We build belt conveyors and mixers, and I want us to make our own drive for them instead of buying one in. What we need is a parallel shaft gear motor that slips straight onto the machine's shaft and hangs there. There's no base plate. Our shafts are 35 mm with a 10 mm wide key, stick out 115 mm and have an M12 thread in the end. The frame already has a bracket for the reaction: a bolt with rubber buffers, 170 mm above the shaft centre. It needs a 14 mm hole in an eye 10 to 12 mm thick. We'd build about 5,000 a year.

The belt wants 25 to 35 rpm and at least 190 Nm all day. A loaded start or a jam can put 470 Nm on the shaft, and nothing may break. Supply is three-phase, 400 V 50 Hz, but some customers have 230 V, so the fitter has to be able to change it over on site. The cable gland is M25x1.5. It has to run either way. The places are dusty and get hosed down, so IP55.

Space is tight. Keep it within 400 mm along the shaft, 180 mm wide and 350 mm high, with no more than 85 mm below the shaft centre because of the drip tray. Two people lift it on, so 30 kg at most. If a motor burns out, a fitter should be able to swap it on the machine without draining the gearbox. I'd like it to cost us about 320 euros to make, all in. How you build it and who makes what is up to you.

**Design reasoning**

**What the belt asks of the motor and the teeth**

190 Nm at 30 rpm is about 600 W. With three gear meshes to feed, that leads to a 0.75 kW motor giving 5 Nm. A four-pole winding on 50 Hz has a field speed of 1,500 rpm, so the ratio must be near 46.

The brief's worst case is 470 Nm. At the output wheel that is 470 / 0.0632 m = 7.4 kN on the teeth. At the bracket it is 470 / 0.17 m = 2.8 kN. It pushes along the bolt and bends the lug sideways. Even if only the lug's root at the housing's step held, 2.8 kN x 22.5 mm on a section of 56 x 11.6 mm would be about 50 MPa. Even the low grade EN-GJL-150 has a tensile strength of about 150 MPa, so the lug is cast as part of the housing.

**Three stages, folded to fit the height**

Two stages would need about 6.8 : 1 each. With a 13-tooth, module 2 last pinion, the wheel would have 88 teeth and a pitch diameter of 182 mm, which is already over the 180 mm width. Three stages of 23:64, 19:67 and 13:61 teeth give 46.0 : 1, and the largest wheel is 128.7 mm over its tips.

The drip tray puts the motor above the shaft. With all four axes in one line, the centre distances of 45.0, 55.6 and 76.6 mm add up to 177 mm. I set the two middle shafts to either side instead, which brings the motor axis down to 125 mm above the output. The straight line would make the unit 370 mm high.

The first pinion sits on the motor's own shaft. A separate motor with a 40 mm shaft end, and one more 13 mm bearing for an input shaft, would take the length from 353 to 406 mm.

**Gears without ground flanks**

Six gears a unit make 30,000 a year, and grinding their flanks would weigh heavily on a 320 euro target. The flanks stay as hobbed and hardened, and material and width make up for it.

- The fast pair is 31CrMoV9, nitrided. It needs no quench, so it distorts little where the speed is highest.
- The two slower pairs are carburised 16MnCr5, with the last wheel 30 mm wide and its pinion 32 mm.
- All teeth have a 15 degree helix. On each middle shaft the wheel and pinion have the same hand, so their thrusts oppose.

The 13-tooth pinion has a profile shift of +0.4 to avoid undercut. Its wheel takes -0.4, so the centre distance stays standard.

**Shafts and bearings**

The machine's shaft fixes the 35 mm bore. Its keyway reaches 21.4 mm from the axis at the corners. A 45 mm bearing seat would leave 1.1 mm of steel there, while 50 mm leaves 3.6 mm, so the hollow shaft runs in two 6010 bearings. It is ground C45 with hardened tracks for the lip seals. A circlip, disc and M12 screw hold the machine's shaft.

On the second shaft, the pinion alone puts about 5 kN on the front bearing: 7.95 kN x 44 / 68 mm. That is close to the static rating of a ball bearing with a 15 mm bore and 42 mm outside, so this shaft gets 30302 taper bearings, set by a ground ring. The first shaft carries far less and keeps 6302 ball bearings. All wheels have a key and a light press fit, with a slightly thinner lead on the shaft so that the wheel can be turned until the key enters.

**An iron housing that opens at the bottom**

A housing split across the shafts would need its bearing bores machined in line across a joint. I cast it in one piece in grey iron, in sand, and bore it in one clamping. The wheels enter through a 65 x 131 mm opening below, which the output wheel passes with 1.15 mm at each side. The pinion shafts enter through the 42 mm front bores. The largest pinion is 32.5 mm over its tips.

The opening needs only a flat 5 mm steel cover, blanked, on a 0.5 mm aramid gasket. This is cheaper than a second casting and keeps the lowest screw head 75 mm below the shaft centre.

**A motor that comes off with the oil in**

The pinion is 25.8 mm over its tips and leaves through a 30 mm hole. The lowest point of that hole is 110 mm above the output axis and the oil is filled only to the level port, centred at 86 mm, so nothing runs out when the motor is drawn off. At that level all three wheels still dip. The charge is about 0.95 litres.

The motor's front shield is sand-cast iron, narrowed behind its flange so that four nuts can be reached. Studs are needed, because the gap there is 14.5 mm and a screw of the right length would not go in. The shield's bearing is held both ways and takes the pinion's thrust. The rear bearing floats against a wave washer.

**Stator, rotor and cooling**

The stator has 24 slots and is stamped from 0.5 mm electrical steel, as is the rotor. The air gap is 0.3 mm. The rotor slots are skewed by 15 degrees, one stator slot, to smooth the torque. The cage is pressure-cast straight into the stack.

The cage is 99.7% aluminium. With A380, the alloy of the finned frame, rear shield, terminal box and lid, one foundry alloy would serve all five, but its price is resistance. I estimate that the slip would be near 200 rpm, against about 100 with pure aluminium, and at 1,300 rpm the 5 Nm would be only 680 W. At 1,400 rpm they are about 730 W, not quite the full 0.75 kW, but above the 640 W or so that belt and gears take at that speed.

The frame is die cast for its thin fins and shrunk onto the stator. A moulded PP-GF30 fan under a drawn 1 mm steel cowl blows air along the fins. Four M5 tie rods clamp frame and shields together.

Six terminal studs bring out all winding ends. Three brass links give star for 400 V or delta for 230 V, and swapping two phases reverses the drive.

**Bought parts**

Bearings, seals, closing caps, keys, circlips, shims, plugs, breather and screws are catalogue items.

**Order of assembly**

1. Seat the rear bearings of the middle shafts.
2. Bring the first wheel in from below and press its pinion shaft in from the front. Then bring in the output wheel and the second wheel, and press in the second pinion shaft. Add front bearings, shim, adjusting ring, circlips and caps.
3. Push the hollow shaft through its wheel. Add spacer, bearings, circlips and seals, then close the cover.
4. Build the motor from the front shield backwards: rotor, pinion, stator and frame, rear shield, fan, cowl.
5. Slide the motor on while its rotor turns into mesh. Fit the terminal box, connect the leads, close the lid, then fill with oil.

**Check against the brief**

- Speed, 25 to 35 rpm: to be tested. I estimate 30 rpm, at about 1,400 rpm of the motor. Even without load it is only 32.6.
- Torque, 190 Nm all day: to be tested. The motor's 5 Nm give 5 x 46.0 x 0.94 = 216 Nm, but whether the winding stays cool enough is open. So is the loaded start, for which the pure aluminium cage gives less torque than A380 would. Starting against 470 Nm takes 470 / (46.0 x 0.94) = 10.9 Nm from the motor. Heating and starting torque must both be worked out with the new winding described below.
- 470 Nm without breakage: to be tested. At 470 Nm I estimate 1,260 MPa on the last stage's flanks, against roughly 1,500 for a carburised surface. With unground flanks that is little reserve. The second wheel's key sees 333 MPa (100 Nm / 10 mm over 12 x 2.5 mm) before the press fit takes its share. Ahead of the test, the flanks must be worked out with the load uneven across their width, and the key with the loosest press fit. If either falls short, the last pair must be wider or the second wheel's hub and key longer.
- Size, 400 x 180 x 350 mm and 85 mm below the shaft centre: met, 353 x 157 x 318 mm, with 75 mm below the shaft centre.
- Mass, 30 kg: met, about 26 kg.
- Shaft, bracket eye and M25 gland: met. The 35 mm bore has a 10 mm keyway. The 115 mm shaft ends 5 mm before the circlip, and the M12 screw reaches 20 mm into it. With its draft the eye is 10.8 mm thick at the 14 mm hole, 170 mm above the shaft centre.
- Both voltages and both directions: met.
- Motor change without draining: met while the unit hangs upright.
- IP55: to be tested.
- 320 euros: not costed. All parts and labour must still be priced for 5,000 a year. Unground flanks and the flat cover serve it, but the cage needs a casting metal of its own.

There are other weak spots. Motor efficiency is at best about 77% (750 W / (1.73 x 400 V x 2.05 A x 0.69)), even with the pure aluminium cage. That is under the 79.6% of class IE2, so the motor cannot be sold where IE3 is compulsory. For 0.75 kW that includes the EU, the likely market for a drive priced in euros, so this need is missed. Before release, winding and core must be worked out anew for IE3's 82.5%, and the speed and torque tests must be run with that new motor, whose peak torque must also be checked against the 470 Nm. This adds cost and may use some of the 47 mm of length and 4 kg still free. The model doesn't have the IE3 winding and core. The gears do not lock, so a sloping belt needs its own brake. Changing any of the three wheels means taking the unit off the machine, draining it, taking off motor and cover and pressing out at least two shafts.

design.py (build123d, millimetres) builds the pieces and their assembly, and ends with product, the parts list, where each made piece names the folder of its shop programs. Its other words: bodies: what moves as one, the first standing still; joins: how the copies of a body hold; joints: a tree, each at 0 in the pose drawn; couples: gears, screws, belts and cables; order: each copy with the way it comes from, and how far; show: about six seconds of the product at work; stands: false if it is held, hung or bolted down; mounted: what a wall, door or bench holds; hosted: borne by the machine named in part_of; part_of: the larger machine; in_place: wound, tied or threaded where it sits; yearly: how many are made in a year; spec: the ratings, loads, sizes and flows of such a product; aside: pushed off its place meanwhile; harnesses: wires and cables with their ends, holds and runs, cut to length; fills: oil, gas, sand, potting or vacuum in a vessel, not drawn. Part 1 of 2:

FILE: design.py
import math
from collections import namedtuple

from build123d import *


# Stations (..._X) run along the shafts from the housing's front face; axes are (y, z) from the output axis.
UP = (Align.CENTER, Align.CENTER, Align.MIN)
DOWN = (Align.CENTER, Align.CENTER, Align.MAX)
DRAFT = 1
BREAK = 0.5  # chamfer on turned edges
PITCH = {2.5: 0.45, 4: 0.7, 5: 0.8, 6: 1, 10: 1, 12: 1.5, 25: 1.5}
CLEAR = {2.5: 2.9, 4: 4.5, 5: 5.5, 6: 6.6, 12: 13.5}
RUBBER_T, RUBBER_GAP, SPONGE_T, SPONGE_GAP = 2, 1.5, 3, 2  # box and lid gaskets, free and between their metal stops
FIBRE_T = 0.5  # the cover gasket, clamped solid


def polar(radius, angle, centre=(0, 0)):
    return centre[0] + radius * math.cos(math.radians(angle)), centre[1] + radius * math.sin(math.radians(angle))


def heading(a, b):
    return math.degrees(math.atan2(b[1] - a[1], b[0] - a[0]))


def corners(x, y):
    return [(-x, -y), (x, -y), (x, y), (-x, y)]


# Standard parts, most of them
Ring = namedtuple("Ring", "bore outer width")
OUTPUT_BEARING, FIRST_BEARING, MOTOR_BEARING = Ring(50, 80, 16), Ring(15, 42, 13), Ring(20, 47, 14)  # 6010, 6302, 6204
TAPER_BEARING = Ring(15, 42, 14.25)  # 30302
OUTPUT_SEAL, MOTOR_SEAL, CAP, REAR_CAP = Ring(50, 80, 8), Ring(20, 35, 7), Ring(37, 42, 7), Ring(17, 22, 7)  # for seats to DIN 3760, at their fitted sizes
OUTPUT_SHIM, SHIM, PLUG_RING, VENT_RING, WAVE = Ring(63, 79.8, 1), Ring(30, 41.8, 1), Ring(12.2, 16, 1.5), Ring(10.2, 13.5, 1), Ring(39.2, 46.6, 2.2)
WAVE_PRESS = 0.3  # the wave washer is drawn this far into its seat
WASHER, STATOR_PIN = Ring(4.3, 9, 0.8), Ring(1.8, 3, 6)
LOCK_WASHERS = {4: Ring(4.1, 7.6, 0.9), 5: Ring(5.1, 9.2, 1.2), 12: Ring(12.2, 21.1, 2.5)}  # DIN 127, pressed flat
O_RING_BORE, O_RING_CORD, O_RING_SEAT = 45, 3, 1.8  # under the motor's nose, squeezed to 2.3
Clip = namedtuple("Clip", "thick groove slot lug back hole gap")
CLIP_80, CLIP_47 = Clip(2.5, 83.5, 2.65, 8.5, 7, 3, 10), Clip(1.75, 49.5, 1.85, 6.4, 4.4, 2.5, 7.3)  # DIN 472
CLIP_42, CLIP_35 = Clip(1.75, 44.5, 1.85, 5.9, 4.1, 2.5, 7), Clip(1.5, 37, 1.6, 5.4, 3.4, 2.5, 6.8)  # DIN 472
CLIP_20, CLIP_16, CLIP_12 = Clip(1.2, 19, 1.3, 4, 2.6, 2, 3.6), Clip(1, 15.2, 1.1, 3.7, 2.2, 1.7, 3.3), Clip(1, 11.5, 1.1, 3.3, 1.8, 1.7, 3.3)  # DIN 471
Key = namedtuple("Key", "seat width height length in_shaft in_hub x form", defaults=["A"])  # DIN 6885, A with round ends and B with square ones
PINION_KEY, FIRST_KEY = Key(12, 4, 4, 10, 2.5, 1.8, 63.5), Key(17, 5, 5, 12, 3, 2.3, 64.3)
SECOND_KEY, OUTPUT_KEY = Key(20, 6, 6, 18, 3.5, 2.8, 55), Key(54, 16, 10, 25, 6, 4.3, 25, "B")
HEXAGON = {4: (7, 2.8, 3.2), 5: (8, 3.5, 4.7), 6: (10, 4, 5.2), 12: (18, 7.5, 10.8)}  # across flats, head, nut

# Gear train, 46 : 1 in three helical stages
HELIX, PRESSURE_ANGLE, BACKLASH = 15, 20, 0.08  # backlash of each gear
# No flank is ground: the fast stage is nitrided without a quench, and the two slow, carburised ones are wider
TIGHT, SNUG, K6 = 0.025, 0.02, 0.01  # interference of the intermediate wheels, of motor pinion and output wheel, and of bearing seats
PILOT, TRACK = 0.03, 0.1  # undersize of the lead on which a wheel turns until its key has entered, and of seal tracks (h11), which bearings pass freely
Gear = namedtuple("Gear", "module teeth shift hand x width")
MOTOR_PINION, FIRST_WHEEL = Gear(1, 23, 0, 1, 58, 11), Gear(1, 64, 0, -1, 58, 10)
FIRST_PINION, SECOND_WHEEL = Gear(1.25, 19, 0, -1, 43, 15), Gear(1.25, 67, 0, 1, 45, 12)
SECOND_PINION, OUTPUT_WHEEL = Gear(2, 13, 0.4, 1, 13, 32), Gear(2, 61, -0.4, -1, 14, 30)
Hub = namedtuple("Hub", "d front rear")  # how far it stands out of the toothed rim
NO_HUB, FIRST_HUB, SECOND_HUB, OUTPUT_HUB = Hub(20, 0, 0), Hub(30, 0, 4), Hub(40, 0, 8.75), Hub(78, 6, 0)


def pitch_radius(gear):
    return gear.module * gear.teeth / math.cos(math.radians(HELIX)) / 2


def tip_radius(gear):
    return pitch_radius(gear) + gear.module * (1 + gear.shift)


def twist(gear):
    """Degrees that the teeth turn in a millimetre of width."""
    return gear.hand * math.degrees(math.tan(math.radians(HELIX)) / pitch_radius(gear))


def apex(a, from_a, b, from_b):
    """The axis that keeps its centre distance from both a and b."""
    span = math.dist(a, b)
    return polar(from_a, heading(a, b) - math.degrees(math.acos((from_a**2 + span**2 - from_b**2) / (2 * from_a * span))), a)


def meshed(pinion, pinion_axis, wheel, wheel_axis, wheel_turn):
    """The turn at which a pinion's teeth stand in its wheel's gaps."""
    line = heading(pinion_axis, wheel_axis)
    turn = line - (180 - (line + 180 - wheel_turn) * wheel.teeth) / pinion.teeth - twist(pinion) * (wheel.x - pinion.x)
    return turn % (360 / pinion.teeth)


OUTPUT_AXIS, MOTOR_AXIS, SECOND_ANGLE = (0, 0), (0, 125), 74
SECOND_AXIS = polar(pitch_radius(SECOND_PINION) + pitch_radius(OUTPUT_WHEEL), SECOND_ANGLE)
FIRST_AXIS = apex(MOTOR_AXIS, pitch_radius(MOTOR_PINION) + pitch_radius(FIRST_WHEEL), SECOND_AXIS, pitch_radius(FIRST_PINION) + pitch_radius(SECOND_WHEEL))

# Housing
LENGTH, HALF, BOTTOM, TOP, CROWN_Z, EDGE_R = 91, 75, -65.5, 191, 121, 3
PARTING_X, BAND_W, BAND_H = 42.5, 9, 0.8
STEP_X, RIDGE_Z, ROOF_SLOPE, ROOF_FALL = 31, 134, 8, 15
LUG_X, LUG_T, LUG_R, LUG_CHIN_Z, LUG_NECK_Z, LUG_HOLE, LUG_HOLE_AT = -8, 12, 18, 154, 146, 14, (8.5, 170)
HUB_X, REAR_HUB_X, HUB_D = -33, 105, 104
BOSS_X, BOSS_D, BOSS_DROP, BOSS_WAIST, BOSS_WAIST_R, BOSS_BLEND = -14, 52, 1, 22, 5, 1.5  # the drop thickens the rims toward the hub
PADS_Z, PAD_H, PAD_HALF = (-52, 64), 21, 78.3
MOTOR_FACE_X, FLANGE_D, RECESS_D, RECESS_DEPTH, PINION_HOLE = 95, 132, 60, 3, 30
O_RING_X = MOTOR_FACE_X - RECESS_DEPTH - O_RING_SEAT
STUD_AT, STUD_L, STUD_IN = [polar(59, 90 * k) for k in range(4)], 22, 7.5  # 1.25 d in the iron, as DIN 939
WALL, ROOM_HALF, ROOM_TOP, FRONT_SEAT_X, REAR_SEAT_X, SEAT_BOSS_D = 7, 68.5, 179, 10, 70, 58
MOUTH, MOUTH_R, MOUTH_STOCK, SILL_H = (65, 131), 11, 2, 16  # the milled opening for the wheels
RELIEF_D, CAGE_ROOM, REAR_CAP_SUNK, REAR_CAP_BOSS = 36, 2, 0.5, 30  # behind the intermediate bearings
VENT_X, VENT_Z, SPOT_D = 44, 189.5, 18
VENT_D, VENT_H, VENT_FLATS, PIP_D, PIP_H = 15.5, 2.5, 14, 4, 1.2
DRAIN_AT, PORT_X, PORT_BOSS_D = (47, BOTTOM + 9.5), LENGTH - 1.5, 24  # through the sill, at the floor of the sump
LEVEL_AT, LEVEL_WALL = (70.5, 73, 86), 11  # oil up to this hole wets all three wheels and their bearings
COVER_T, COVER_SIZE, COVER_R, COVER_THREAD = 5, (LENGTH, 152), 4, 12
COVER_SCREWS = [(x, y) for x in (-39.5, 39.5) for y in (-67.5, -22.5, 22.5, 67.5)]
OUTPUT_Z = HEXAGON[6][1] + COVER_T + FIBRE_T - BOTTOM

# Shafts: the station where each begins, then (diameter, station where that step ends), then the edges whose chamfer is not BREAK
FRONT_BEARING_X = FRONT_SEAT_X - FIRST_BEARING.width
FIRST_REAR_X = FIRST_WHEEL.x + FIRST_WHEEL.width + FIRST_HUB.rear
SECOND_REAR_X = SECOND_WHEEL.x + SECOND_WHEEL.width + SECOND_HUB.rear
FIRST_FLOOR_X, SECOND_FLOOR_X = FIRST_REAR_X + FIRST_BEARING.width, SECOND_REAR_X + TAPER_BEARING.width
FRONT_CLIP_X = FRONT_BEARING_X - SHIM.width - CLIP_42.thick
ADJUSTING_RING = Ring(RELIEF_D, SHIM.outer, CAGE_ROOM)  # ground to give the taper bearings 0 to 0.05 of end play
FRONT_TAPER_X = FRONT_CLIP_X + CLIP_42.thick + ADJUSTING_RING.width
# Behind each rear seat is a capped hole: a sleeve through it backs inner ring and wheel as the shaft is pressed in, and a drift drives the shaft out.
REAR_SEATS = [(FIRST_AXIS, FIRST_FLOOR_X, 1), (SECOND_AXIS, SECOND_FLOOR_X, CAGE_ROOM)]  # axis, shoulder, depth of the relief
OUTPUT_BEARINGS_X, SEAL_SUNK = (-16, 72), 3
OUTPUT_CLIPS_X = (OUTPUT_BEARINGS_X[0] - OUTPUT_SHIM.width - CLIP_80.thick, OUTPUT_BEARINGS_X[1] + OUTPUT_BEARING.width)
OUTPUT_GROOVES_X = (OUTPUT_CLIPS_X[0], OUTPUT_CLIPS_X[1] + CLIP_80.thick - CLIP_80.slot)
SPACER, SPACER_X = Ring(50.1, 59, 8), OUTPUT_BEARINGS_X[0] + OUTPUT_BEARING.width
Shaft = namedtuple("Shaft", "x steps leads")
COLLAR_X = FIRST_PINION.x - 16  # the hob runs out between collar and pinion
FIRST_SHAFT = Shaft(FRONT_BEARING_X, [(FIRST_BEARING.bore + K6, FRONT_BEARING_X + FIRST_BEARING.width), (24, COLLAR_X), (21, FIRST_WHEEL.x),
                                      (FIRST_KEY.seat + TIGHT, FIRST_REAR_X - 4), (FIRST_KEY.seat - PILOT, FIRST_REAR_X - BREAK),
                                      (FIRST_BEARING.bore + K6, FIRST_FLOOR_X)], {COLLAR_X: 0, FIRST_REAR_X - BREAK: 0.3})
SECOND_SHAFT = Shaft(FRONT_TAPER_X, [(TAPER_BEARING.bore + K6, FRONT_TAPER_X + TAPER_BEARING.width), (23.2, SECOND_WHEEL.x),
                                     (SECOND_KEY.seat + TIGHT, SECOND_REAR_X - 5), (SECOND_KEY.seat - PILOT, SECOND_REAR_X - BREAK),
                                     (TAPER_BEARING.bore + K6, SECOND_FLOOR_X)], {FRONT_TAPER_X + TAPER_BEARING.width: 0})
HOLLOW_ENDS = (HUB_X - 1, REAR_HUB_X + 1)
HOLLOW_SHAFT = Shaft(HOLLOW_ENDS[0], [(OUTPUT_SEAL.bore - TRACK, OUTPUT_BEARINGS_X[0] - 1), (OUTPUT_BEARING.bore + K6, SPACER_X + SPACER.width + BREAK),
                                      (OUTPUT_KEY.seat - PILOT, OUTPUT_WHEEL.x + 2), (OUTPUT_KEY.seat + SNUG, OUTPUT_WHEEL.x + OUTPUT_WHEEL.width),
                                      (SPACER.outer, OUTPUT_BEARINGS_X[1]), (OUTPUT_BEARING.bore + K6, OUTPUT_CLIPS_X[1] + 1),
                                      (OUTPUT_SEAL.bore - TRACK, HOLLOW_ENDS[1])], dict.fromkeys(HOLLOW_ENDS, 1.8))  # seal lead-ins to DIN 3760
BORE, BORE_KEY_W, BORE_KEY_DEPTH = 35.02, 10, 3.3  # 35 H7, of which the wheel's fit takes 0.01; keyway to DIN 6885, for the machine's shaft
BORE_LEAD = 1.2
BORE_CLIP_X, DISC = 86, Ring(CLEAR[12], 34.8, 6)  # they hold the machine's shaft

# Motor shields and frame
FLANGE_X, FRAME_X, FRAME_L = MOTOR_FACE_X, 141, 120
SHIELD_L, REAR_X, MIDDLE_X = FRAME_X - FLANGE_X, FRAME_X + FRAME_L, FRAME_X + FRAME_L / 2
FLANGE_T, NECK_R, BELL_Z, BELL_FACE_R, SHOULDER_Z, BELL_R, BELL_ROUND = 8, 49, 22.5, 52.5, 31.5, 60.5, 20
EAR_T, EAR_OUT, EAR_R, EAR_BLEND, CAST_ROUND = 9, 52, 6, 3, 1.2
RIB_ANGLE, RIB_W, RIB_R, RIB_SLOPE, RIB_BLEND = 20, 17, 62, 62, 1.2
NOSE_H, SPIGOT_H, SPIGOT_BORE, SPIGOT_PLAY = 2.5, 4, 104, 0.03
DRIVE_BEARING_Z, DRIVE_HUB_Z, DRIVE_HUB_R = 9, 29, 30
DRIVE_CLIP_Z, DRIVE_BEARING_X = DRIVE_BEARING_Z + MOTOR_BEARING.width, FLANGE_X + DRIVE_BEARING_Z
REAR_BEARING_Z, REAR_HUB_Z, REAR_DISH_Z, REAR_EAR_T, REAR_EAR_R = -5, 19, 10, 12.5, 73
REAR_EAR, REAR_RIB_W = [(52.5, -13), (REAR_EAR_R, -5.5), (REAR_EAR_R, 5.5), (52.5, 13)], 4
REAR_FLOOR_Z, REAR_BEARING_X = REAR_BEARING_Z + MOTOR_BEARING.width + WAVE.width, REAR_X + REAR_BEARING_Z
DIAGONALS, TIE_R, TIE_L = (45, 135, 225, 315), 65, 148
TIE_AT = [polar(TIE_R, a) for a in DIAGONALS]
FRAME_BORE, STOP_BORE, SHELL_R = 110, 108.5, 58  # the stator seats on the step between the two bores
RIM_R, RIM_W, RIM_RAMP = 60, 3, 12  # the shell thickens to a rim at each end
SIDE_TIPS, TOP_TIPS, FIN_T, FIN_H = (65, 69), (63, 67), 1.6, 20  # tips end at a flat or a radius
SIDE_FINS, TOP_FINS = [9.1 * (k - 4.5) for k in range(10)], [9.3 * (k - 4) for k in range(9)]
SKIRT_TIP = 57  # the outer fins below, which leave only the tips of the foot bosses free
FOOT_TOPS, FOOT_AT, FOOT_D, FOOT_THREAD = {0: 62, 180: 62, 270: 60.5}, corners(32.5, 32.5), 10, 10
PLATE_SIZE, PLATE_T, PLATE_UP, PLATE_SEAT, PLATE_SCREWS, PLATE_THREAD = (49, 35), 0.8, SIDE_FINS[5], SIDE_TIPS[0], (-20.5, 20.5), 5.5
BOX_X, PAD_TOP, PAD_SIZE, PAD_WALL, CORNER_R, PAD_THREAD = 218, 68, (81, 65), 4, 5.5, 12.5
COLUMN_W, GASKET_W, BOX_FOOT_R = 13.5, 3.5, 5  # four bare feet inside the gasket seat the box on the frame and carry the earth bond
BOX_SCREWS = corners(*[side / 2 - GASKET_W - BOX_FOOT_R for side in PAD_SIZE])
LEAD_X, LEAD_WINDOW, LEAD_PITCH = 248, (11, 34), 5

# Active parts, four poles
CORE_X, CORE_L, STATOR_BORE, AIR_GAP, ROTOR_BORE = 148.5, 95, 70, 0.3, 28
SHRINK_FIT, ROTOR_FIT, PIN_IN, PIN_PLAY = 0.1, 0.03, 1.8, 0.2  # the pin runs in a groove of the stator's back and holds it when hot
SLOTS, SLOT, SLOT_MOUTH, WEDGE_ROOM = 24, [(35.8, -2.7), (46.8, -4.1), (46.8, 4.1), (35.8, 2.7)], 2.4, 0.6
HEAD_IN, HEAD_OUT, HEAD_L, HEAD_GAP = 35.8, 48, 20, 2
BARS, BAR, SKEW = 18, [(22, -1.3), (33.8, -3.2), (33.8, 3.2), (22, 1.3)], 15
BAR_R, END_RING, CAGE_DRAFT = 1.3, Ring(36, 68.5, 7), 5
VANES, VANE, VANE_H, VANE_AT, PEG_D = 6, (10, 2.5), 4, 26, 4  # vanes on the rings stir the air, and pegs between them are clipped to balance the rotor
FAN_X, FAN_BORE, FAN_FLAT, FAN_HUB_L, FAN_R, FAN_DISC_R, FAN_H, FAN_WALL, BLADES = 283, 16, 6.5, 18, 58, 50, 22, 2, 7
FAN_HUB_WALL, FAN_PLAY, FAN_FIT, CRUSH_R, CRUSH_ANGLES = 3, 0.3, 0.1, 0.8, range(60, 360, 60)  # straight crush ribs in the drafted bore grip the shaft
PINION_SEAT_X = MOTOR_PINION.x + MOTOR_PINION.width
MOTOR_SHAFT = Shaft(55.5, [(PINION_KEY.seat + SNUG, PINION_SEAT_X), (MOTOR_SEAL.bore - TRACK, DRIVE_BEARING_X - 1), (MOTOR_BEARING.bore + K6, DRIVE_BEARING_X + MOTOR_BEARING.width),
                           (30, CORE_X), (ROTOR_BORE + ROTOR_FIT, CORE_X + CORE_L), (26, REAR_BEARING_X), (MOTOR_BEARING.bore + K6, REAR_BEARING_X + MOTOR_BEARING.width + 1),
                           (MOTOR_SEAL.bore - TRACK, FAN_X), (FAN_BORE, FAN_X + FAN_HUB_L + 3)], {PINION_SEAT_X: 1, CORE_X: 0.2, REAR_BEARING_X: 0.2, FAN_X: 1})  # seal lead-ins to DIN 3760
MOTOR_GROOVES = [(CLIP_12, MOTOR_PINION.x - CLIP_12.slot), (CLIP_20, DRIVE_BEARING_X - CLIP_20.thick), (CLIP_16, FAN_X + FAN_HUB_L)]

# Cowl
COWL_X, COWL_L, COWL_T, COWL_SCREW_X = 259, 60, 1, 269.5
COWL_ROWS = [(0, 136, 53.5), (50, 136, 53.5), (COWL_L, 118, 47)]  # from the rim: depth, across flats, corner radius
GRILLE_HOLE, GRILLE_PITCH, GRILLE_R = 7, 9.5, 48
GRILLE = [(i * GRILLE_PITCH, j * GRILLE_PITCH) for i in range(-5, 6) for j in range(-5, 6) if math.hypot(i, j) * GRILLE_PITCH < GRILLE_R]

# Terminal box
BOX_Z = OUTPUT_Z + MOTOR_AXIS[1] + PAD_TOP + RUBBER_GAP
BOX_W, BOX_H, BOX_WALL, LID_W, LID_T, LID_SKIRT, LID_THREAD = 101, 41.5, 3, 105, 2.5, 2.2, 10
LID_STOP_R, SPOT_DEPTH, SCREW_SPOT = 4, 0.3, 11  # stops under the lid; bare seats for the box screws and the earth wire
SCREW_SEAT_Z = BOX_WALL - SPOT_DEPTH
LID_SCREWS = corners(BOX_W / 2 - CORNER_R, BOX_W / 2 - CORNER_R)
ENTRY_AT, ENTRY_D, PANEL_W, PANEL_Z = (-22, -50.7, 23.5), 25, 89, 2.5  # M25x1.5, EN 60423, in a milled panel on which a gland of 30 across flats turns freely
BOARD_X, BOARD_SIZE, BOARD_H, BOARD_WEB, POST_H, TERMINAL_PITCH = -12, (56, 34), 11, 4, 7, 18
BOARD_SCREWS, EARTH_AT, EARTH_H, EARTH_THREAD = [(-TERMINAL_PITCH / 2, 0), (TERMINAL_PITCH / 2, 0)], (24, -39), 12, 7.5
POSTS = [(BOARD_X + x, y) for x, y in BOARD_SCREWS]
TERMINALS = {name: ((k % 3 - 1) * TERMINAL_PITCH, (k // 3 - 0.5) * TERMINAL_PITCH) for k, name in enumerate(["U1", "V1", "W1", "W2", "U2", "V2"])}
LINK_W, LINK_T, EYE_T, NUT_H = 9, 0.8, 0.8, HEXAGON[4][2]
BOARD_TOP = BOX_Z + POST_H + BOARD_H
LINK_Z = BOARD_TOP + 2 * NUT_H + EYE_T


def revolved(points, rounds=()):
    """A solid about Z from (radius, z) points; rounds are (point, fillet radius)."""
    with BuildPart() as body:
        with BuildSketch(Plane.XZ) as section:
            Polygon(*points, align=None)
            for point, radius in rounds:
                fillet(section.vertices().sort_by_distance(point)[0], radius)
        revolve(axis=Axis.Z)
    return body.part


def tapped(d, depth):
    """A blind tapped hole down from z = 0, with the drill's run-out and point."""
    core, drilled = (d - PITCH[d]) / 2, depth + 1.5 * PITCH[d]
    return revolved([(0, 0), (0, -drilled - 0.6 * core), (core, -drilled), (core, -depth), (d / 2, -depth), (d / 2, 0)])


def lead_in(d, side=BREAK):
    """The 30 degree chamfer at the mouth of a bore that runs up from z = 0."""
    return revolved([(0, 0), (d / 2 + side, 0), (d / 2 - side, 2 * side * math.sqrt(3)), (0, 2 * side * math.sqrt(3))])


def station(x, axis=OUTPUT_AXIS):
    return Plane((x, *axis), x_dir=(0, 1, 0), z_dir=(1, 0, 0))


def housing_outline(half, bottom, top):
    with BuildSketch() as outline:
        with BuildLine():
            flat = math.sqrt(half**2 - (top - CROWN_Z) ** 2)
            Polyline((-half, CROWN_Z), (-half, bottom), (half, bottom), (half, CROWN_Z))
            RadiusArc((half, CROWN_Z), (flat, top), -half)
            Line((flat, top), (-flat, top))
            RadiusArc((-flat, top), (-half, CROWN_Z), -half)
        make_face()
    return outline.sketch


def above_roof(inset):
    """What lies before the step and above the two sloping shoulders."""
    ridge, reach = RIDGE_Z - inset * 0.8, 100
    eaves = ridge - reach * math.tan(math.radians(ROOF_SLOPE))
    with BuildPart() as room:
        with BuildSketch(station(STEP_X + inset)):
            Polygon((-reach, eaves), (0, ridge), (reach, eaves), (reach, ridge + reach), (-reach, ridge + reach), align=None)
        extrude(amount=reach, dir=(-math.cos(math.radians(ROOF_FALL)), 0, -math.sin(math.radians(ROOF_FALL))))
    return room.part


def torque_lug():
    with BuildPart() as lug:
        with BuildSketch(station(PARTING_X, (0, TOP - 0.5))):
            Rectangle(LUG_T, TOP - CROWN_Z + 5, align=(Align.CENTER, Align.MAX))
        extrude(amount=LUG_X - PARTING_X, taper=DRAFT)
        fillet(lug.edges().filter_by(Axis.Y).group_by(Axis.X)[0].sort_by(Axis.Z)[-1], LUG_R)
        with BuildSketch(Plane.XZ):
            Polygon((LUG_X, LUG_CHIN_Z), (LUG_X, 0), (0.5, 0), (0.5, LUG_NECK_Z), align=None)
        extrude(amount=LUG_T, both=True, mode=Mode.SUBTRACT)
        fillet([e for e in lug.edges() if abs(e.center().Y) > 1 and e.center().X < STEP_X and e.center().Z > CROWN_Z], 2)
    return lug.part


def boss(d, height, foot, edge):
    """A drafted round boss with a fillet at its foot and a rounded edge."""
    root, rim = (d / 2 + height * math.tan(math.radians(DRAFT)), 0), (d / 2, height)
    return revolved([(0, -2), (root[0] + foot, -2), (root[0] + foot, 0), root, rim, (0, height)], [(root, foot), (rim, edge)])


def twin_boss():
    """The bosses of the two intermediate shafts, as one flat figure of eight."""
    with BuildPart() as twin:
        with BuildSketch(station(1, (0, -BOSS_DROP))) as eight:
            with Locations(FIRST_AXIS, SECOND_AXIS):
                Circle(BOSS_D / 2)
            with Locations(FIRST_AXIS):
                Rectangle(BOSS_D, BOSS_WAIST, rotation=heading(FIRST_AXIS, SECOND_AXIS), align=(Align.MIN, Align.CENTER))
            fillet(eight.edges().filter_by(GeomType.LINE).vertices(), BOSS_WAIST_R)
        extrude(amount=BOSS_X - 1, taper=DRAFT)
        fillet(twin.edges().group_by(Axis.X)[0], CAST_ROUND)
    return twin.part


def housing_outside():
    with BuildPart() as body:
        for end in (0, LENGTH):
            with BuildSketch(station(PARTING_X)):
                add(housing_outline(HALF, BOTTOM - 4, TOP))
            extrude(amount=end - PARTING_X, taper=DRAFT)
        add(above_roof(0), mode=Mode.SUBTRACT)
        ends = [e for e in body.edges() if e.center().Z > BOTTOM and (e.bounding_box().max.X < STEP_X + 1 or e.center().X > LENGTH - 1)]
        valley = [e for e in ends if abs(e.center().X - STEP_X) < 1 and e.center().Z < RIDGE_Z]
        fillet([e for e in ends if e not in valley], EDGE_R - 1)
        for end in (-BAND_W / 2, BAND_W / 2):  # the fettled band on the parting line
            with BuildSketch(station(PARTING_X)):
                add(housing_outline(HALF + BAND_H, PADS_Z[0], TOP - 0.2))
            extrude(amount=end, taper=DRAFT)
        with BuildPart(mode=Mode.PRIVATE) as pad:
            for end in (0.3, LENGTH - 0.3):
                with BuildSketch(station(PARTING_X)):
                    RectangleRounded(14, PAD_H + 1.5, 2.5)
                extrude(amount=end - PARTING_X, taper=DRAFT)
            fillet(pad.edges().group_by(Axis.X)[0] + pad.edges().group_by(Axis.X)[-1], 1.2)
        with Locations(*[(0, side * (PAD_HALF - 7), z) for side in (-1, 1) for z in PADS_Z]):
            add(pad.part)
        add(torque_lug())
        fillet([e for e in body.edges(Select.NEW) if e.center().X < STEP_X + 0.1 and e.length > LUG_R], EDGE_R)
        add(twin_boss())
        fillet(body.edges(Select.NEW).filter_by_position(Axis.X, -0.1, 0.1), BOSS_BLEND)
        with Locations(station(0).reverse()):
            add(boss(HUB_D, -HUB_X, 5, 2.5))
        with Locations(station(LENGTH)):
            add(boss(HUB_D, REAR_HUB_X - LENGTH, 2.5, 2.5))
        with BuildSketch(station(MOTOR_FACE_X, MOTOR_AXIS)):
            Circle(FLANGE_D / 2 - 1.2)
        extrude(amount=LENGTH - EDGE_R - MOTOR_FACE_X, taper=-DRAFT)
        with BuildSketch(station(MOTOR_FACE_X, SECOND_AXIS)):  # the motor face runs on round the lower rear cap
            Circle(REAR_CAP_BOSS / 2)
        extrude(amount=LENGTH - EDGE_R - MOTOR_FACE_X, taper=-DRAFT)
    return body.part


LEVEL_PLANE = Plane(LEVEL_AT, z_dir=(0, 1, 0))
CAP_SEATS = {CAP: [station(BOSS_X, axis) for axis, *_ in REAR_SEATS], REAR_CAP: [station(MOTOR_FACE_X, axis).reverse() for axis, *_ in REAR_SEATS]}


def housing_room():
    """The cored oil room, open at the bottom"""
    with BuildPart() as room:
        with BuildSketch(station(WALL)):
            add(housing_outline(ROOM_HALF, BOTTOM + SILL_H, ROOM_TOP))
        extrude(amount=LENGTH - 2 * WALL)
        fillet(room.edges().filter_by(Plane.YZ), EDGE_R)
        add(above_roof(WALL), mode=Mode.SUBTRACT)
        with BuildSketch(Plane((LENGTH / 2, 0, BOTTOM - 5))):
            RectangleRounded(*[side - 2 * MOUTH_STOCK for side in MOUTH], MOUTH_R - MOUTH_STOCK)
        extrude(amount=SILL_H + 10)
        with Locations(station(WALL, FIRST_AXIS), station(WALL, SECOND_AXIS)):
            add(boss(SEAT_BOSS_D, FRONT_SEAT_X - WALL, 1.5, 1), mode=Mode.SUBTRACT)
        for axis, d in ((FIRST_AXIS, SEAT_BOSS_D), (SECOND_AXIS, SEAT_BOSS_D), (OUTPUT_AXIS, OUTPUT_BEARING.outer + 16)):
            with Locations(station(LENGTH - WALL, axis).reverse()):
                add(boss(d, LENGTH - WALL - REAR_SEAT_X, 2.5, 2), mode=Mode.SUBTRACT)
        with Locations(station(REAR_SEAT_X - 1, FIRST_AXIS), station(REAR_SEAT_X - 1, SECOND_AXIS)):  # cast funnels lead the rear bearings in
            Cone(CAP.outer / 2 + 2, CAP.outer / 2 - 2, 4, align=UP)
        with Locations(station(LENGTH - WALL, MOTOR_AXIS).reverse()), Locations(*STUD_AT[::2]):  # they keep the stud holes out of the oil
            add(boss(PORT_BOSS_D, 5, 2, 2), mode=Mode.SUBTRACT)
        with Locations(station(LENGTH - WALL, DRAIN_AT).reverse()):
            add(boss(PORT_BOSS_D, 5, 2, 2), mode=Mode.SUBTRACT)
        with Locations(LEVEL_PLANE.offset(ROOM_HALF - LEVEL_AT[1]).reverse()):
            add(boss(PORT_BOSS_D - 3, ROOM_HALF - LEVEL_AT[1] + LEVEL_WALL, 2, 2), mode=Mode.SUBTRACT)
    return room.part


def make_housing():
    with BuildPart() as housing:
        add(housing_outside())
        add(housing_room(), mode=Mode.SUBTRACT)
        split(bisect_by=Plane.XY.offset(BOTTOM))
        with BuildSketch(Plane((LENGTH / 2, 0, BOTTOM))):
            RectangleRounded(*MOUTH, MOUTH_R)
        extrude(amount=SILL_H + BREAK, mode=Mode.SUBTRACT)
        bores = [(OUTPUT_AXIS, OUTPUT_BEARING.outer, HUB_X, REAR_HUB_X), (MOTOR_AXIS, PINION_HOLE, REAR_SEAT_X, MOTOR_FACE_X),
                 (MOTOR_AXIS, RECESS_D, MOTOR_FACE_X - RECESS_DEPTH, MOTOR_FACE_X), (MOTOR_AXIS, O_RING_BORE + 2 * O_RING_CORD, O_RING_X, MOTOR_FACE_X)]
        bores += [(OUTPUT_AXIS, CLIP_80.groove, x, x + CLIP_80.slot) for x in OUTPUT_GROOVES_X]
        for axis, floor, relief in REAR_SEATS:
            bores += [(axis, CAP.outer, BOSS_X, floor), (axis, REAR_CAP.outer, floor, MOTOR_FACE_X)]
            bores += [(axis, RELIEF_D, floor, floor + relief), (axis, CLIP_42.groove, FRONT_CLIP_X, FRONT_CLIP_X + CLIP_42.slot)]
        bores += [(DRAIN_AT, 12, REAR_SEAT_X, PORT_X), (DRAIN_AT, SPOT_D, PORT_X, PORT_X + 2)]  # drain and level ports are M12x1.5, for DIN 908 plugs
        for axis, d, start, end in bores:
            with Locations(station(start, axis)):
                Cylinder(d / 2, end - start, align=UP, mode=Mode.SUBTRACT)
        with Locations(station(HUB_X), station(REAR_HUB_X).reverse()):
            add(lead_in(OUTPUT_SEAL.outer, 2 * BREAK), mode=Mode.SUBTRACT)
        for cap, seats in CAP_SEATS.items():
            with Locations(*seats):
                add(lead_in(cap.outer), mode=Mode.SUBTRACT)
        with Locations(station(MOTOR_FACE_X, MOTOR_AXIS)), Locations(*STUD_AT):
            add(tapped(6, STUD_IN + 1.5), mode=Mode.SUBTRACT)
        with Locations(Plane((LENGTH / 2, 0, BOTTOM)).reverse()), Locations(*COVER_SCREWS):
            add(tapped(6, COVER_THREAD), mode=Mode.SUBTRACT)
        with Locations((VENT_X, 0, TOP)):
            CounterBoreHole(5, SPOT_D / 2, TOP - VENT_Z, TOP - ROOM_TOP)  # M10x1
        with Locations(LEVEL_PLANE.offset(EDGE_R)):
            CounterBoreHole(6, SPOT_D / 2, EDGE_R, LEVEL_WALL + EDGE_R)
        with Locations(Plane.XZ), Locations(LUG_HOLE_AT):
            Hole(LUG_HOLE / 2)
    return housing.part


def cover_outline():
    with BuildSketch() as outline:
        RectangleRounded(*COVER_SIZE, COVER_R)
        with Locations(*COVER_SCREWS):
            Circle(CLEAR[6] / 2, mode=Mode.SUBTRACT)
    return outline.sketch


def make_cover():
    with BuildPart() as cover:
        extrude(cover_outline(), COVER_T)
    return cover.part


def make_cover_gasket():
    with BuildPart() as gasket:
        with BuildSketch():
            add(cover_outline())
            RectangleRounded(*MOUTH, MOUTH_R, mode=Mode.SUBTRACT)
        extrude(amount=FIBRE_T)
    return gasket.part


def teeth(gear):
    """The helical involute rim as a full disc, with a tooth on +X at z = 0."""
    radius, tip = pitch_radius(gear), tip_radius(gear)
    pressure = math.atan(math.tan(math.radians(PRESSURE_ANGLE)) / math.cos(math.radians(HELIX)))
    base, root, step = radius * math.cos(pressure), tip - 2.25 * gear.module, 360 / gear.teeth
    at_pitch = (math.pi / 2 + 2 * gear.shift * math.tan(math.radians(PRESSURE_ANGLE))) / gear.teeth - BACKLASH / radius / 2
    flank = []
    for share in (0, 0.15, 0.4, 0.7, 1):
        r = max(base, root) + share * (tip - max(base, root))
        roll = math.acos(base / r)
        flank.append((r if share else root, math.degrees(at_pitch + math.tan(pressure) - pressure - math.tan(roll) + roll)))
    with BuildLine() as tooth:
        rising = Spline(*[polar(r, -half) for r, half in flank])
        falling = Spline(*[polar(r, half) for r, half in flank])
        Line(rising @ 1, falling @ 1)
        Line(falling @ 0, polar(root, step - flank[0][1]))
    section = Face(Wire([edge.rotate(Axis.Z, k * step) for k in range(gear.teeth) for edge in tooth.edges()]))
    return Solid.extrude_linear_with_rotation(section, (0, 0, 0), (0, 0, gear.width), twist(gear) * gear.width)


def wheel(gear, hub, key):
    with BuildPart() as body:
        add(teeth(gear))
        with Locations((0, 0, -hub.front)):
            Cylinder(hub.d / 2, hub.front + gear.width + hub.rear, align=UP)
        with BuildSketch(Plane.XY.offset(-hub.front)):
            Circle(key.seat / 2)
            Rectangle(key.seat / 2 + key.in_hub, key.width, align=(Align.MIN, Align.CENTER))
        extrude(amount=hub.front + gear.width + hub.rear, mode=Mode.SUBTRACT)
        with Locations(Plane.XY.offset(-hub.front), Plane.XY.offset(gear.width + hub.rear).reverse()):
            Cone(key.seat / 2 + BREAK, key.seat / 2 - BREAK, 2 * BREAK, align=UP, mode=Mode.SUBTRACT)
    return body.part


def make_motor_pinion():
    return wheel(MOTOR_PINION, NO_HUB, PINION_KEY)


def make_first_wheel():
    return wheel(FIRST_WHEEL, FIRST_HUB, FIRST_KEY)


def make_second_wheel():
    return wheel(SECOND_WHEEL, SECOND_HUB, SECOND_KEY)


def make_output_wheel():
    return wheel(OUTPUT_WHEEL, OUTPUT_HUB, OUTPUT_KEY)


def shaft_profile(shaft):
    """(radius, z) along a stepped shaft, with a 30 degree lead-in on each free edge."""
    radii, ends, points = [0, *(d / 2 for d, _ in shaft.steps), 0], [shaft.x, *(x for _, x in shaft.steps)], []
    for before, r, after, start, end in zip(radii, radii[1:], radii[2:], ends, ends[1:]):
        for x, neighbour, way in ((start, before, 1), (end, after, -1)):
            lead, z = shaft.leads.get(x, BREAK), x - shaft.x
            points += [(r - lead, z), (r, z + way * lead * math.sqrt(3))][::way] if 0 < lead < r - neighbour else [(r, z)]
    return points


def seat_length(key):
    return key.length + key.width * (key.form == "B")


def keyed_shaft(shaft, key, pinion=None):
    profile = shaft_profile(shaft)
    with BuildPart() as body:
        add(revolved([(0, 0), *profile, (0, profile[-1][1])]))
        if pinion:
            with Locations((0, 0, pinion.x - shaft.x)):
                add(teeth(pinion))
        with BuildSketch(station(key.seat / 2 - key.in_shaft, (0, key.x - shaft.x))):
            SlotOverall(seat_length(key), key.width, rotation=90)
        extrude(amount=key.height, mode=Mode.SUBTRACT)
    return body.part


def make_first_pinion_shaft():
    return keyed_shaft(FIRST_SHAFT, FIRST_KEY, FIRST_PINION)


def make_second_pinion_shaft():
    return keyed_shaft(SECOND_SHAFT, SECOND_KEY, SECOND_PINION)


def make_hollow_shaft():
    length = HOLLOW_ENDS[1] - HOLLOW_ENDS[0]
    with BuildPart() as shaft:
        add(keyed_shaft(HOLLOW_SHAFT, OUTPUT_KEY))
        with BuildSketch():
            Circle(BORE / 2)
            Rectangle(BORE / 2 + BORE_KEY_DEPTH, BORE_KEY_W, align=(Align.MAX, Align.CENTER))
        extrude(amount=length, mode=Mode.SUBTRACT)
        with Locations(Plane.XY, Plane.XY.offset(length).reverse()):
            add(lead_in(BORE, BORE_LEAD), mode=Mode.SUBTRACT)
        with Locations((0, 0, BORE_CLIP_X - HOLLOW_SHAFT.x)):
            Cylinder(CLIP_35.groove / 2, CLIP_35.slot, align=UP, mode=Mode.SUBTRACT)
    return shaft.part


def make_ring(ring):
    with BuildPart() as body:
        Cylinder(ring.outer / 2, ring.width, align=UP)
        Hole(ring.bore / 2)
    return body.part


def make_spacer():
    return make_ring(SPACER)


def make_adjusting_ring():
    return make_ring(ADJUSTING_RING)


def make_retaining_disc():
    return make_ring(DISC)


def make_motor_shaft():
    with BuildPart() as shaft:
        add(keyed_shaft(MOTOR_SHAFT, PINION_KEY))
        for clip, x in MOTOR_GROOVES:
            with Locations((0, 0, x - MOTOR_SHAFT.x)):
                add(make_ring(Ring(clip.groove, clip.groove + 4, clip.slot)), mode=Mode.SUBTRACT)
        with Locations((FAN_FLAT, 0, FAN_X - MOTOR_SHAFT.x)):  # the flat that drives the fan
            Box(FAN_BORE, FAN_BORE, 2 * FAN_HUB_L, align=(Align.MIN, Align.CENTER, Align.MIN), mode=Mode.SUBTRACT)
    return shaft.part


def rim_edge(part, z):
    """The largest circle at that height."""
    return part.edges().filter_by(GeomType.CIRCLE).filter_by_position(Axis.Z, z - 0.01, z + 0.01).sort_by(SortBy.RADIUS)[-1]


def flange_shield_body():
    nose, spigot = (RECESS_D - SPIGOT_PLAY) / 2, (STOP_BORE - SPIGOT_PLAY) / 2
    root, throat, brow, shoulder = (NECK_R, FLANGE_T), (NECK_R, BELL_Z), (BELL_FACE_R, BELL_Z), (BELL_R - 0.2, SHOULDER_Z)
    inside = [(SPIGOT_BORE / 2 - 0.6, SHOULDER_Z + 2), (NECK_R - 6, BELL_Z + 3), (NECK_R - 7, FLANGE_T + 0.5), (DRIVE_HUB_R + 1, FLANGE_T + 0.5)]
    with BuildPart() as ears:
        with BuildSketch(Plane.XY.offset(SHIELD_L + SPIGOT_H)):
            RectangleRounded(2 * EAR_OUT, 2 * EAR_OUT, EAR_R)
        extrude(amount=-EAR_T - SPIGOT_H, taper=DRAFT)
        fillet(ears.edges().group_by(Axis.Z)[0], CAST_ROUND)
    with BuildPart() as ribs:
        with BuildSketch(Plane.XZ.rotated((0, 0, RIB_ANGLE))), Locations((0, FLANGE_T - 2)):
            Trapezoid(2 * RIB_R, SHOULDER_Z - FLANGE_T, RIB_SLOPE, align=(Align.CENTER, Align.MIN))
        extrude(amount=RIB_W / 2, both=True)
        fillet([e for e in ribs.edges() if e.bounding_box().size.Z > 1], CAST_ROUND)
    with BuildPart() as body:
        add(revolved([(0, -NOSE_H), (nose, -NOSE_H), (nose, 0), (FLANGE_D / 2, 0), (FLANGE_D / 2, FLANGE_T), root, throat, brow, shoulder,
                      (BELL_R, SHIELD_L + SPIGOT_H), (0, SHIELD_L + SPIGOT_H)], [(shoulder, BELL_ROUND), (brow, 4), (throat, 1.5), (root, 2)]))
        add(ears.part)
        fillet([e for e in body.edges(Select.NEW) if e.center().Z < SHIELD_L], EAR_BLEND)
        add(ribs.part)
        fillet(body.edges(Select.NEW), RIB_BLEND)
        split(bisect_by=Plane.XY.offset(SHIELD_L), keep=Keep.BOTTOM)
        with Locations((0, 0, SHIELD_L)):
            Cylinder(spigot, SPIGOT_H, align=UP)
        add(revolved([(0, SHIELD_L + SPIGOT_H), (SPIGOT_BORE / 2, SHIELD_L + SPIGOT_H), *inside, (DRIVE_HUB_R, DRIVE_HUB_Z), (0, DRIVE_HUB_Z)],
                     [(corner, EDGE_R) for corner in inside]), mode=Mode.SUBTRACT)
    return body.part


def make_flange_shield():
    with BuildPart() as shield:
        add(flange_shield_body())
        chamfer([rim_edge(shield, z) for z in (-NOSE_H, SHIELD_L + SPIGOT_H)], BREAK)
        with Locations((0, 0, DRIVE_HUB_Z)):
            CounterBoreHole(MOTOR_SEAL.outer / 2, MOTOR_BEARING.outer / 2, DRIVE_HUB_Z - DRIVE_BEARING_Z)
        for mouth, ring in ((Plane.XY.offset(-NOSE_H), MOTOR_SEAL), (Plane.XY.offset(DRIVE_HUB_Z).reverse(), MOTOR_BEARING)):
            add(mouth * lead_in(ring.outer), mode=Mode.SUBTRACT)
        with Locations((0, 0, DRIVE_CLIP_Z + CLIP_47.thick)):
            Cylinder(CLIP_47.groove / 2, CLIP_47.slot, align=DOWN, mode=Mode.SUBTRACT)
        with Locations(*STUD_AT):
            Cylinder(CLEAR[6] / 2, FLANGE_T, align=UP, mode=Mode.SUBTRACT)
        with Locations((0, 0, SHIELD_L)), Locations(*TIE_AT):
            Cylinder(2.5, EAR_T, align=DOWN, mode=Mode.SUBTRACT)  # M5
    return shield.part


def frame_side(angle, out):
    """The plane that faces outward on one side of the frame, at its middle; its y runs along the axis."""
    return Plane((*polar(out, angle), FRAME_L / 2), x_dir=polar(1, angle + 90), z_dir=polar(1, angle))


FOOT_PLANES = [frame_side(angle, top) for angle, top in FOOT_TOPS.items()]
PAD_PLANE = Plane((0, PAD_TOP, BOX_X - FRAME_X), x_dir=(0, 0, 1), z_dir=(0, 1, 0))


def inside_rim(size, wall, column=COLUMN_W):
    """The opening of a rim that has a screw boss in each corner."""
    with BuildSketch() as opening:
        RectangleRounded(size[0] - 2 * wall, size[1] - 2 * column, 1.5)
        RectangleRounded(size[0] - 2 * column, size[1] - 2 * wall, 1.5)
        fillet(opening.vertices().sort_by_distance((0, 0))[:4], min(column - CORNER_R, CORNER_R))
    return opening.sketch


def frame_body():
    with BuildPart() as fin:
        with BuildSketch():
            Rectangle(FIN_T, FRAME_L - 3)
        extrude(amount=-FIN_H, taper=-2)
        fillet(fin.edges().group_by(Axis.Z)[-1].filter_by(Axis.X), 2.5)
    with BuildPart() as foot:
        Cone(FOOT_D / 2 + 0.5, FOOT_D / 2, FIN_H, align=DOWN)
        fillet(foot.edges().sort_by(Axis.Z)[-1], 0.8)
    with BuildPart() as well:
        with BuildSketch(PAD_PLANE):
            add(inside_rim(PAD_SIZE, PAD_WALL))
        extrude(amount=-FIN_H, taper=2)
        Cylinder(SHELL_R, FRAME_L, align=UP, mode=Mode.SUBTRACT)
        with BuildSketch(PAD_PLANE), Locations((LEAD_X - BOX_X, 0)):
            RectangleRounded(*LEAD_WINDOW, 3)
        extrude(amount=-FIN_H, taper=2)
    with BuildPart() as body:
        Cylinder(SHELL_R, FRAME_L, align=UP)
        with Locations(Plane.XY, Plane.XY.offset(FRAME_L).reverse()):
            add(revolved([(0, 0), (RIM_R, 0), (RIM_R, RIM_W), (SHELL_R, RIM_W + RIM_RAMP), (0, RIM_W + RIM_RAMP)]))
        for angle, row in zip(range(0, 360, 90), (SIDE_FINS, TOP_FINS, SIDE_FINS, SIDE_FINS[1:-1])):
            flat, radius = TOP_TIPS if angle % 180 else SIDE_TIPS
            with Locations(frame_side(angle, 0)), Locations(*[(c, 0, min(flat, math.sqrt(radius**2 - c**2))) for c in row]):
                add(fin.part)
        with Locations(frame_side(270, SKIRT_TIP)), Locations((SIDE_FINS[0], 0), (SIDE_FINS[-1], 0)):
            add(fin.part)
        with Locations(*FOOT_PLANES), Locations(*FOOT_AT):
            add(foot.part)
        with Locations(frame_side(180, PLATE_SEAT)), Locations(*[(-PLATE_UP, z) for z in PLATE_SCREWS]):
            Cone(3.8, 3.5, 9, align=DOWN)
        with BuildSketch(PAD_PLANE):
            RectangleRounded(*PAD_SIZE, CORNER_R)
        extrude(amount=-FIN_H - 2, taper=-DRAFT)
        add(well.part, mode=Mode.SUBTRACT)
    return body.part


def make_frame():
    with BuildPart() as frame:
        add(frame_body())
        with Locations((0, 0, FRAME_L)):
            CounterBoreHole(STOP_BORE / 2, FRAME_BORE / 2, REAR_X - CORE_X)
        with Locations(*FOOT_PLANES), Locations(*FOOT_AT):
            add(tapped(5, FOOT_THREAD), mode=Mode.SUBTRACT)
        with Locations(frame_side(180, PLATE_SEAT)), Locations(*[(-PLATE_UP, z) for z in PLATE_SCREWS]):
            add(tapped(2.5, PLATE_THREAD), mode=Mode.SUBTRACT)
        with Locations(PAD_PLANE), Locations(*BOX_SCREWS):
            add(tapped(5, PAD_THREAD), mode=Mode.SUBTRACT)
        with Locations(PAD_PLANE):
            Hole(STATOR_PIN.outer / 2, FIN_H)
    return frame.part


def slot_pattern(outline, count, radius):
    with BuildSketch() as one:
        Polygon(*outline, align=None)
        fillet(one.vertices(), radius)
    with BuildSketch() as pattern, PolarLocations(0, count, 180 / count):
        add(one.sketch)
    return pattern.sketch


def make_stator_core():
    with BuildPart() as core:
        with BuildSketch():
            Circle((FRAME_BORE + SHRINK_FIT) / 2)
            Circle(STATOR_BORE / 2, mode=Mode.SUBTRACT)
            add(slot_pattern(SLOT, SLOTS, 1), mode=Mode.SUBTRACT)
            with PolarLocations(STATOR_BORE / 2, SLOTS, 180 / SLOTS):
                Rectangle(4, SLOT_MOUTH, mode=Mode.SUBTRACT)
            with Locations((0, FRAME_BORE / 2)):
                RectangleRounded(STATOR_PIN.outer + PIN_PLAY, 2 * (PIN_IN + PIN_PLAY), 0.3, mode=Mode.SUBTRACT)
        extrude(amount=CORE_L)
    return core.part


def make_winding():
    """Three phases with their slot liners and laced heads, as the room that they fill"""
    section = [(HEAD_IN, 0), (HEAD_OUT, 0), (HEAD_OUT, HEAD_L - HEAD_GAP), (HEAD_IN, HEAD_L - HEAD_GAP)]
    with BuildPart() as winding:
        with BuildSketch(Plane.XY.offset(-HEAD_GAP)):
            add(slot_pattern(SLOT, SLOTS, 1))
            Circle(SLOT[0][0] + WEDGE_ROOM, mode=Mode.SUBTRACT)  # room for the paper wedge that shuts each slot
        extrude(amount=CORE_L + 2 * HEAD_GAP)
        with Locations(Plane.XY.offset(CORE_L + HEAD_GAP), Plane.XY.offset(-HEAD_GAP).reverse()):
            add(revolved(section, [(section[1], 1), (section[2], 5), (section[3], 5)]))
    return winding.part


def rotor_bars():
    slots = slot_pattern(BAR, BARS, BAR_R).rotate(Axis.Z, -SKEW / 2)
    return [Solid.extrude_linear_with_rotation(slot, (0, 0, 0), (0, 0, CORE_L), SKEW) for slot in slots.faces()]


def make_rotor_core(stock=0):
    with BuildPart() as core:
        add(make_ring(Ring(ROTOR_BORE - 2 * stock, STATOR_BORE - 2 * (AIR_GAP - stock), CORE_L)))
        add(rotor_bars(), mode=Mode.SUBTRACT)
    return core.part


def end_ring():
    lean = END_RING.width * math.tan(math.radians(CAGE_DRAFT))
    face = [(END_RING.outer / 2 - lean, END_RING.width), (END_RING.bore / 2 + lean, END_RING.width)]
    with BuildPart() as ring:
        add(revolved([(END_RING.bore / 2, 0), (END_RING.outer / 2, 0), *face], [(corner, 1) for corner in face]))
        with BuildSketch(Plane.XY.offset(END_RING.width)):
            with PolarLocations(VANE_AT, VANES):
                RectangleRounded(*VANE, 1)
            with PolarLocations(VANE_AT, VANES, 180 / VANES):
                Circle(PEG_D / 2)
        extrude(amount=VANE_H, taper=CAGE_DRAFT)
        fillet(ring.edges(Select.LAST).group_by(Axis.Z)[0], 1)
    return ring.part


def make_rotor_cage():
    with BuildPart() as cage:
        with Locations(Plane.XY.reverse(), Plane.XY.offset(CORE_L)):
            add(end_ring())
        add(rotor_bars())
    return cage.part


def cowl_screw_planes(z):
    return [Plane((*polar(REAR_EAR_R, a), z), z_dir=polar(1, a)) for a in DIAGONALS]


def rear_shield_body():
    spigot, seat, floor = (FRAME_BORE - SPIGOT_PLAY) / 2, MOTOR_BEARING.outer / 2, REAR_DISH_Z - 3
    rim, inside = (SHELL_R - 0.3, REAR_DISH_Z), [(seat + 4, floor), (SPIGOT_BORE / 2 - 0.2, floor)]
    with BuildPart() as body:
        add(revolved([(0, REAR_BEARING_Z), (seat + 3.4, REAR_BEARING_Z), *inside, (SPIGOT_BORE / 2 + 0.4, -SPIGOT_H), (spigot, -SPIGOT_H), (spigot, 0), (SHELL_R, 0), rim,
                      (seat + 4, REAR_DISH_Z), (seat + 3, REAR_FLOOR_Z + 3), (seat - 2, REAR_FLOOR_Z + 4), (seat - 2.5, REAR_HUB_Z), (0, REAR_HUB_Z)],
                     [(rim, 4), *[(corner, 1.5) for corner in inside]]))
        extrude(slot_pattern(REAR_EAR, len(DIAGONALS), 2.5), REAR_EAR_T, taper=DRAFT)
        with BuildSketch(Plane.XY.offset(REAR_DISH_Z)), PolarLocations(seat + 1, len(DIAGONALS), DIAGONALS[0]):  # ribs from the ears to the hub
            Rectangle(spigot - seat - 2.5, REAR_RIB_W, align=(Align.MIN, Align.CENTER))
        extrude(amount=REAR_EAR_T - REAR_DISH_Z, taper=5)
        with Locations(*TIE_AT):
            Cone(CLEAR[5] / 2 + 0.4, CLEAR[5] / 2, REAR_EAR_T, align=UP, mode=Mode.SUBTRACT)
        with Locations(*[(*polar(SHELL_R - 1, a), REAR_EAR_T) for a in DIAGONALS]):  # the ears' roots are cored out
            Cone(2, 2.5, REAR_EAR_T - 3, align=DOWN, mode=Mode.SUBTRACT)
    return body.part


def make_rear_shield():
    with BuildPart() as shield:
        add(rear_shield_body())
        chamfer(rim_edge(shield, -SPIGOT_H), BREAK)
        with Locations(Plane.XY.offset(REAR_BEARING_Z).reverse()):
            CounterBoreHole(MOTOR_SEAL.outer / 2, MOTOR_BEARING.outer / 2, REAR_FLOOR_Z - REAR_BEARING_Z)
        for mouth, ring in ((Plane.XY.offset(REAR_BEARING_Z), MOTOR_BEARING), (Plane.XY.offset(REAR_HUB_Z).reverse(), MOTOR_SEAL)):
            add(mouth * lead_in(ring.outer), mode=Mode.SUBTRACT)
        with Locations(*cowl_screw_planes(COWL_SCREW_X - REAR_X)):
            Cylinder(2, REAR_EAR_R - TIE_R, align=DOWN, mode=Mode.SUBTRACT)  # M4
    return shield.part

def make_fan():
    hub = FAN_BORE / 2 + FAN_HUB_WALL
    with BuildPart() as blade:
        with BuildSketch():
            Rectangle(FAN_R, FAN_WALL, align=(Align.MIN, Align.CENTER))
        extrude(amount=FAN_H, taper=DRAFT * 0.75)
        with BuildSketch(Plane.XZ):  # the eye, where the air enters
            Polygon((0, 2), (FAN_R / 2 + 5, FAN_H), (0, FAN_H), align=None)
        extrude(amount=FAN_WALL, both=True, mode=Mode.SUBTRACT)
    with BuildPart() as fan:
        add(revolved([(0, 0), (FAN_DISC_R, 0), (FAN_DISC_R - 0.1, FAN_WALL), (hub, FAN_WALL), (hub - 0.3, FAN_HUB_L), (0, FAN_HUB_L)], [((hub, FAN_WALL), 1.5)]))
        with PolarLocations(0, BLADES):
            add(blade.part)
        fillet([e for e in fan.edges(Select.NEW) if e.center().Z > FAN_WALL - 0.1], FAN_WALL / 2)
        with BuildSketch(Plane.XY.offset(FAN_HUB_L)):
            Circle((FAN_BORE + FAN_PLAY) / 2)
            split(bisect_by=Plane.YZ.offset(FAN_FLAT), keep=Keep.BOTTOM)
        extrude(amount=-FAN_HUB_L, taper=-0.6 * DRAFT, mode=Mode.SUBTRACT)
        with Locations(*[polar((FAN_BORE - FAN_FIT) / 2 + CRUSH_R, a) for a in CRUSH_ANGLES]):
            Cylinder(CRUSH_R, FAN_HUB_L, align=UP)
    return fan.part


def cowl_form(inset):
    """The cowl as a full body, its skin moved in by inset."""
    with BuildPart() as form:
        for (z, across, radius), sink in zip(COWL_ROWS, (0, 0.4, 1)):
            side = inset * (1 if sink < 1 else 0.45)
            with BuildSketch(Plane.XY.offset(z - sink * inset)):
                RectangleRounded(across - 2 * side, across - 2 * side, radius - side)
        loft(ruled=True)
        fillet([e for e in form.edges() if e.bounding_box().size.Z < 0.01 and e.center().Z > COWL_L / 2], 6 - inset)
    return form.part


def make_cowl():
    with BuildPart() as cowl:
        add(cowl_form(0))
        add(cowl_form(COWL_T), mode=Mode.SUBTRACT)
        with BuildSketch(Plane.XY.offset(COWL_L)), Locations(*GRILLE):
            RectangleRounded(GRILLE_HOLE, GRILLE_HOLE, 1)
        extrude(amount=-COWL_T, mode=Mode.SUBTRACT)
        with Locations(*cowl_screw_planes(COWL_SCREW_X - COWL_X)):
            Cylinder(CLEAR[4] / 2, 6, mode=Mode.SUBTRACT)
    return cowl.part
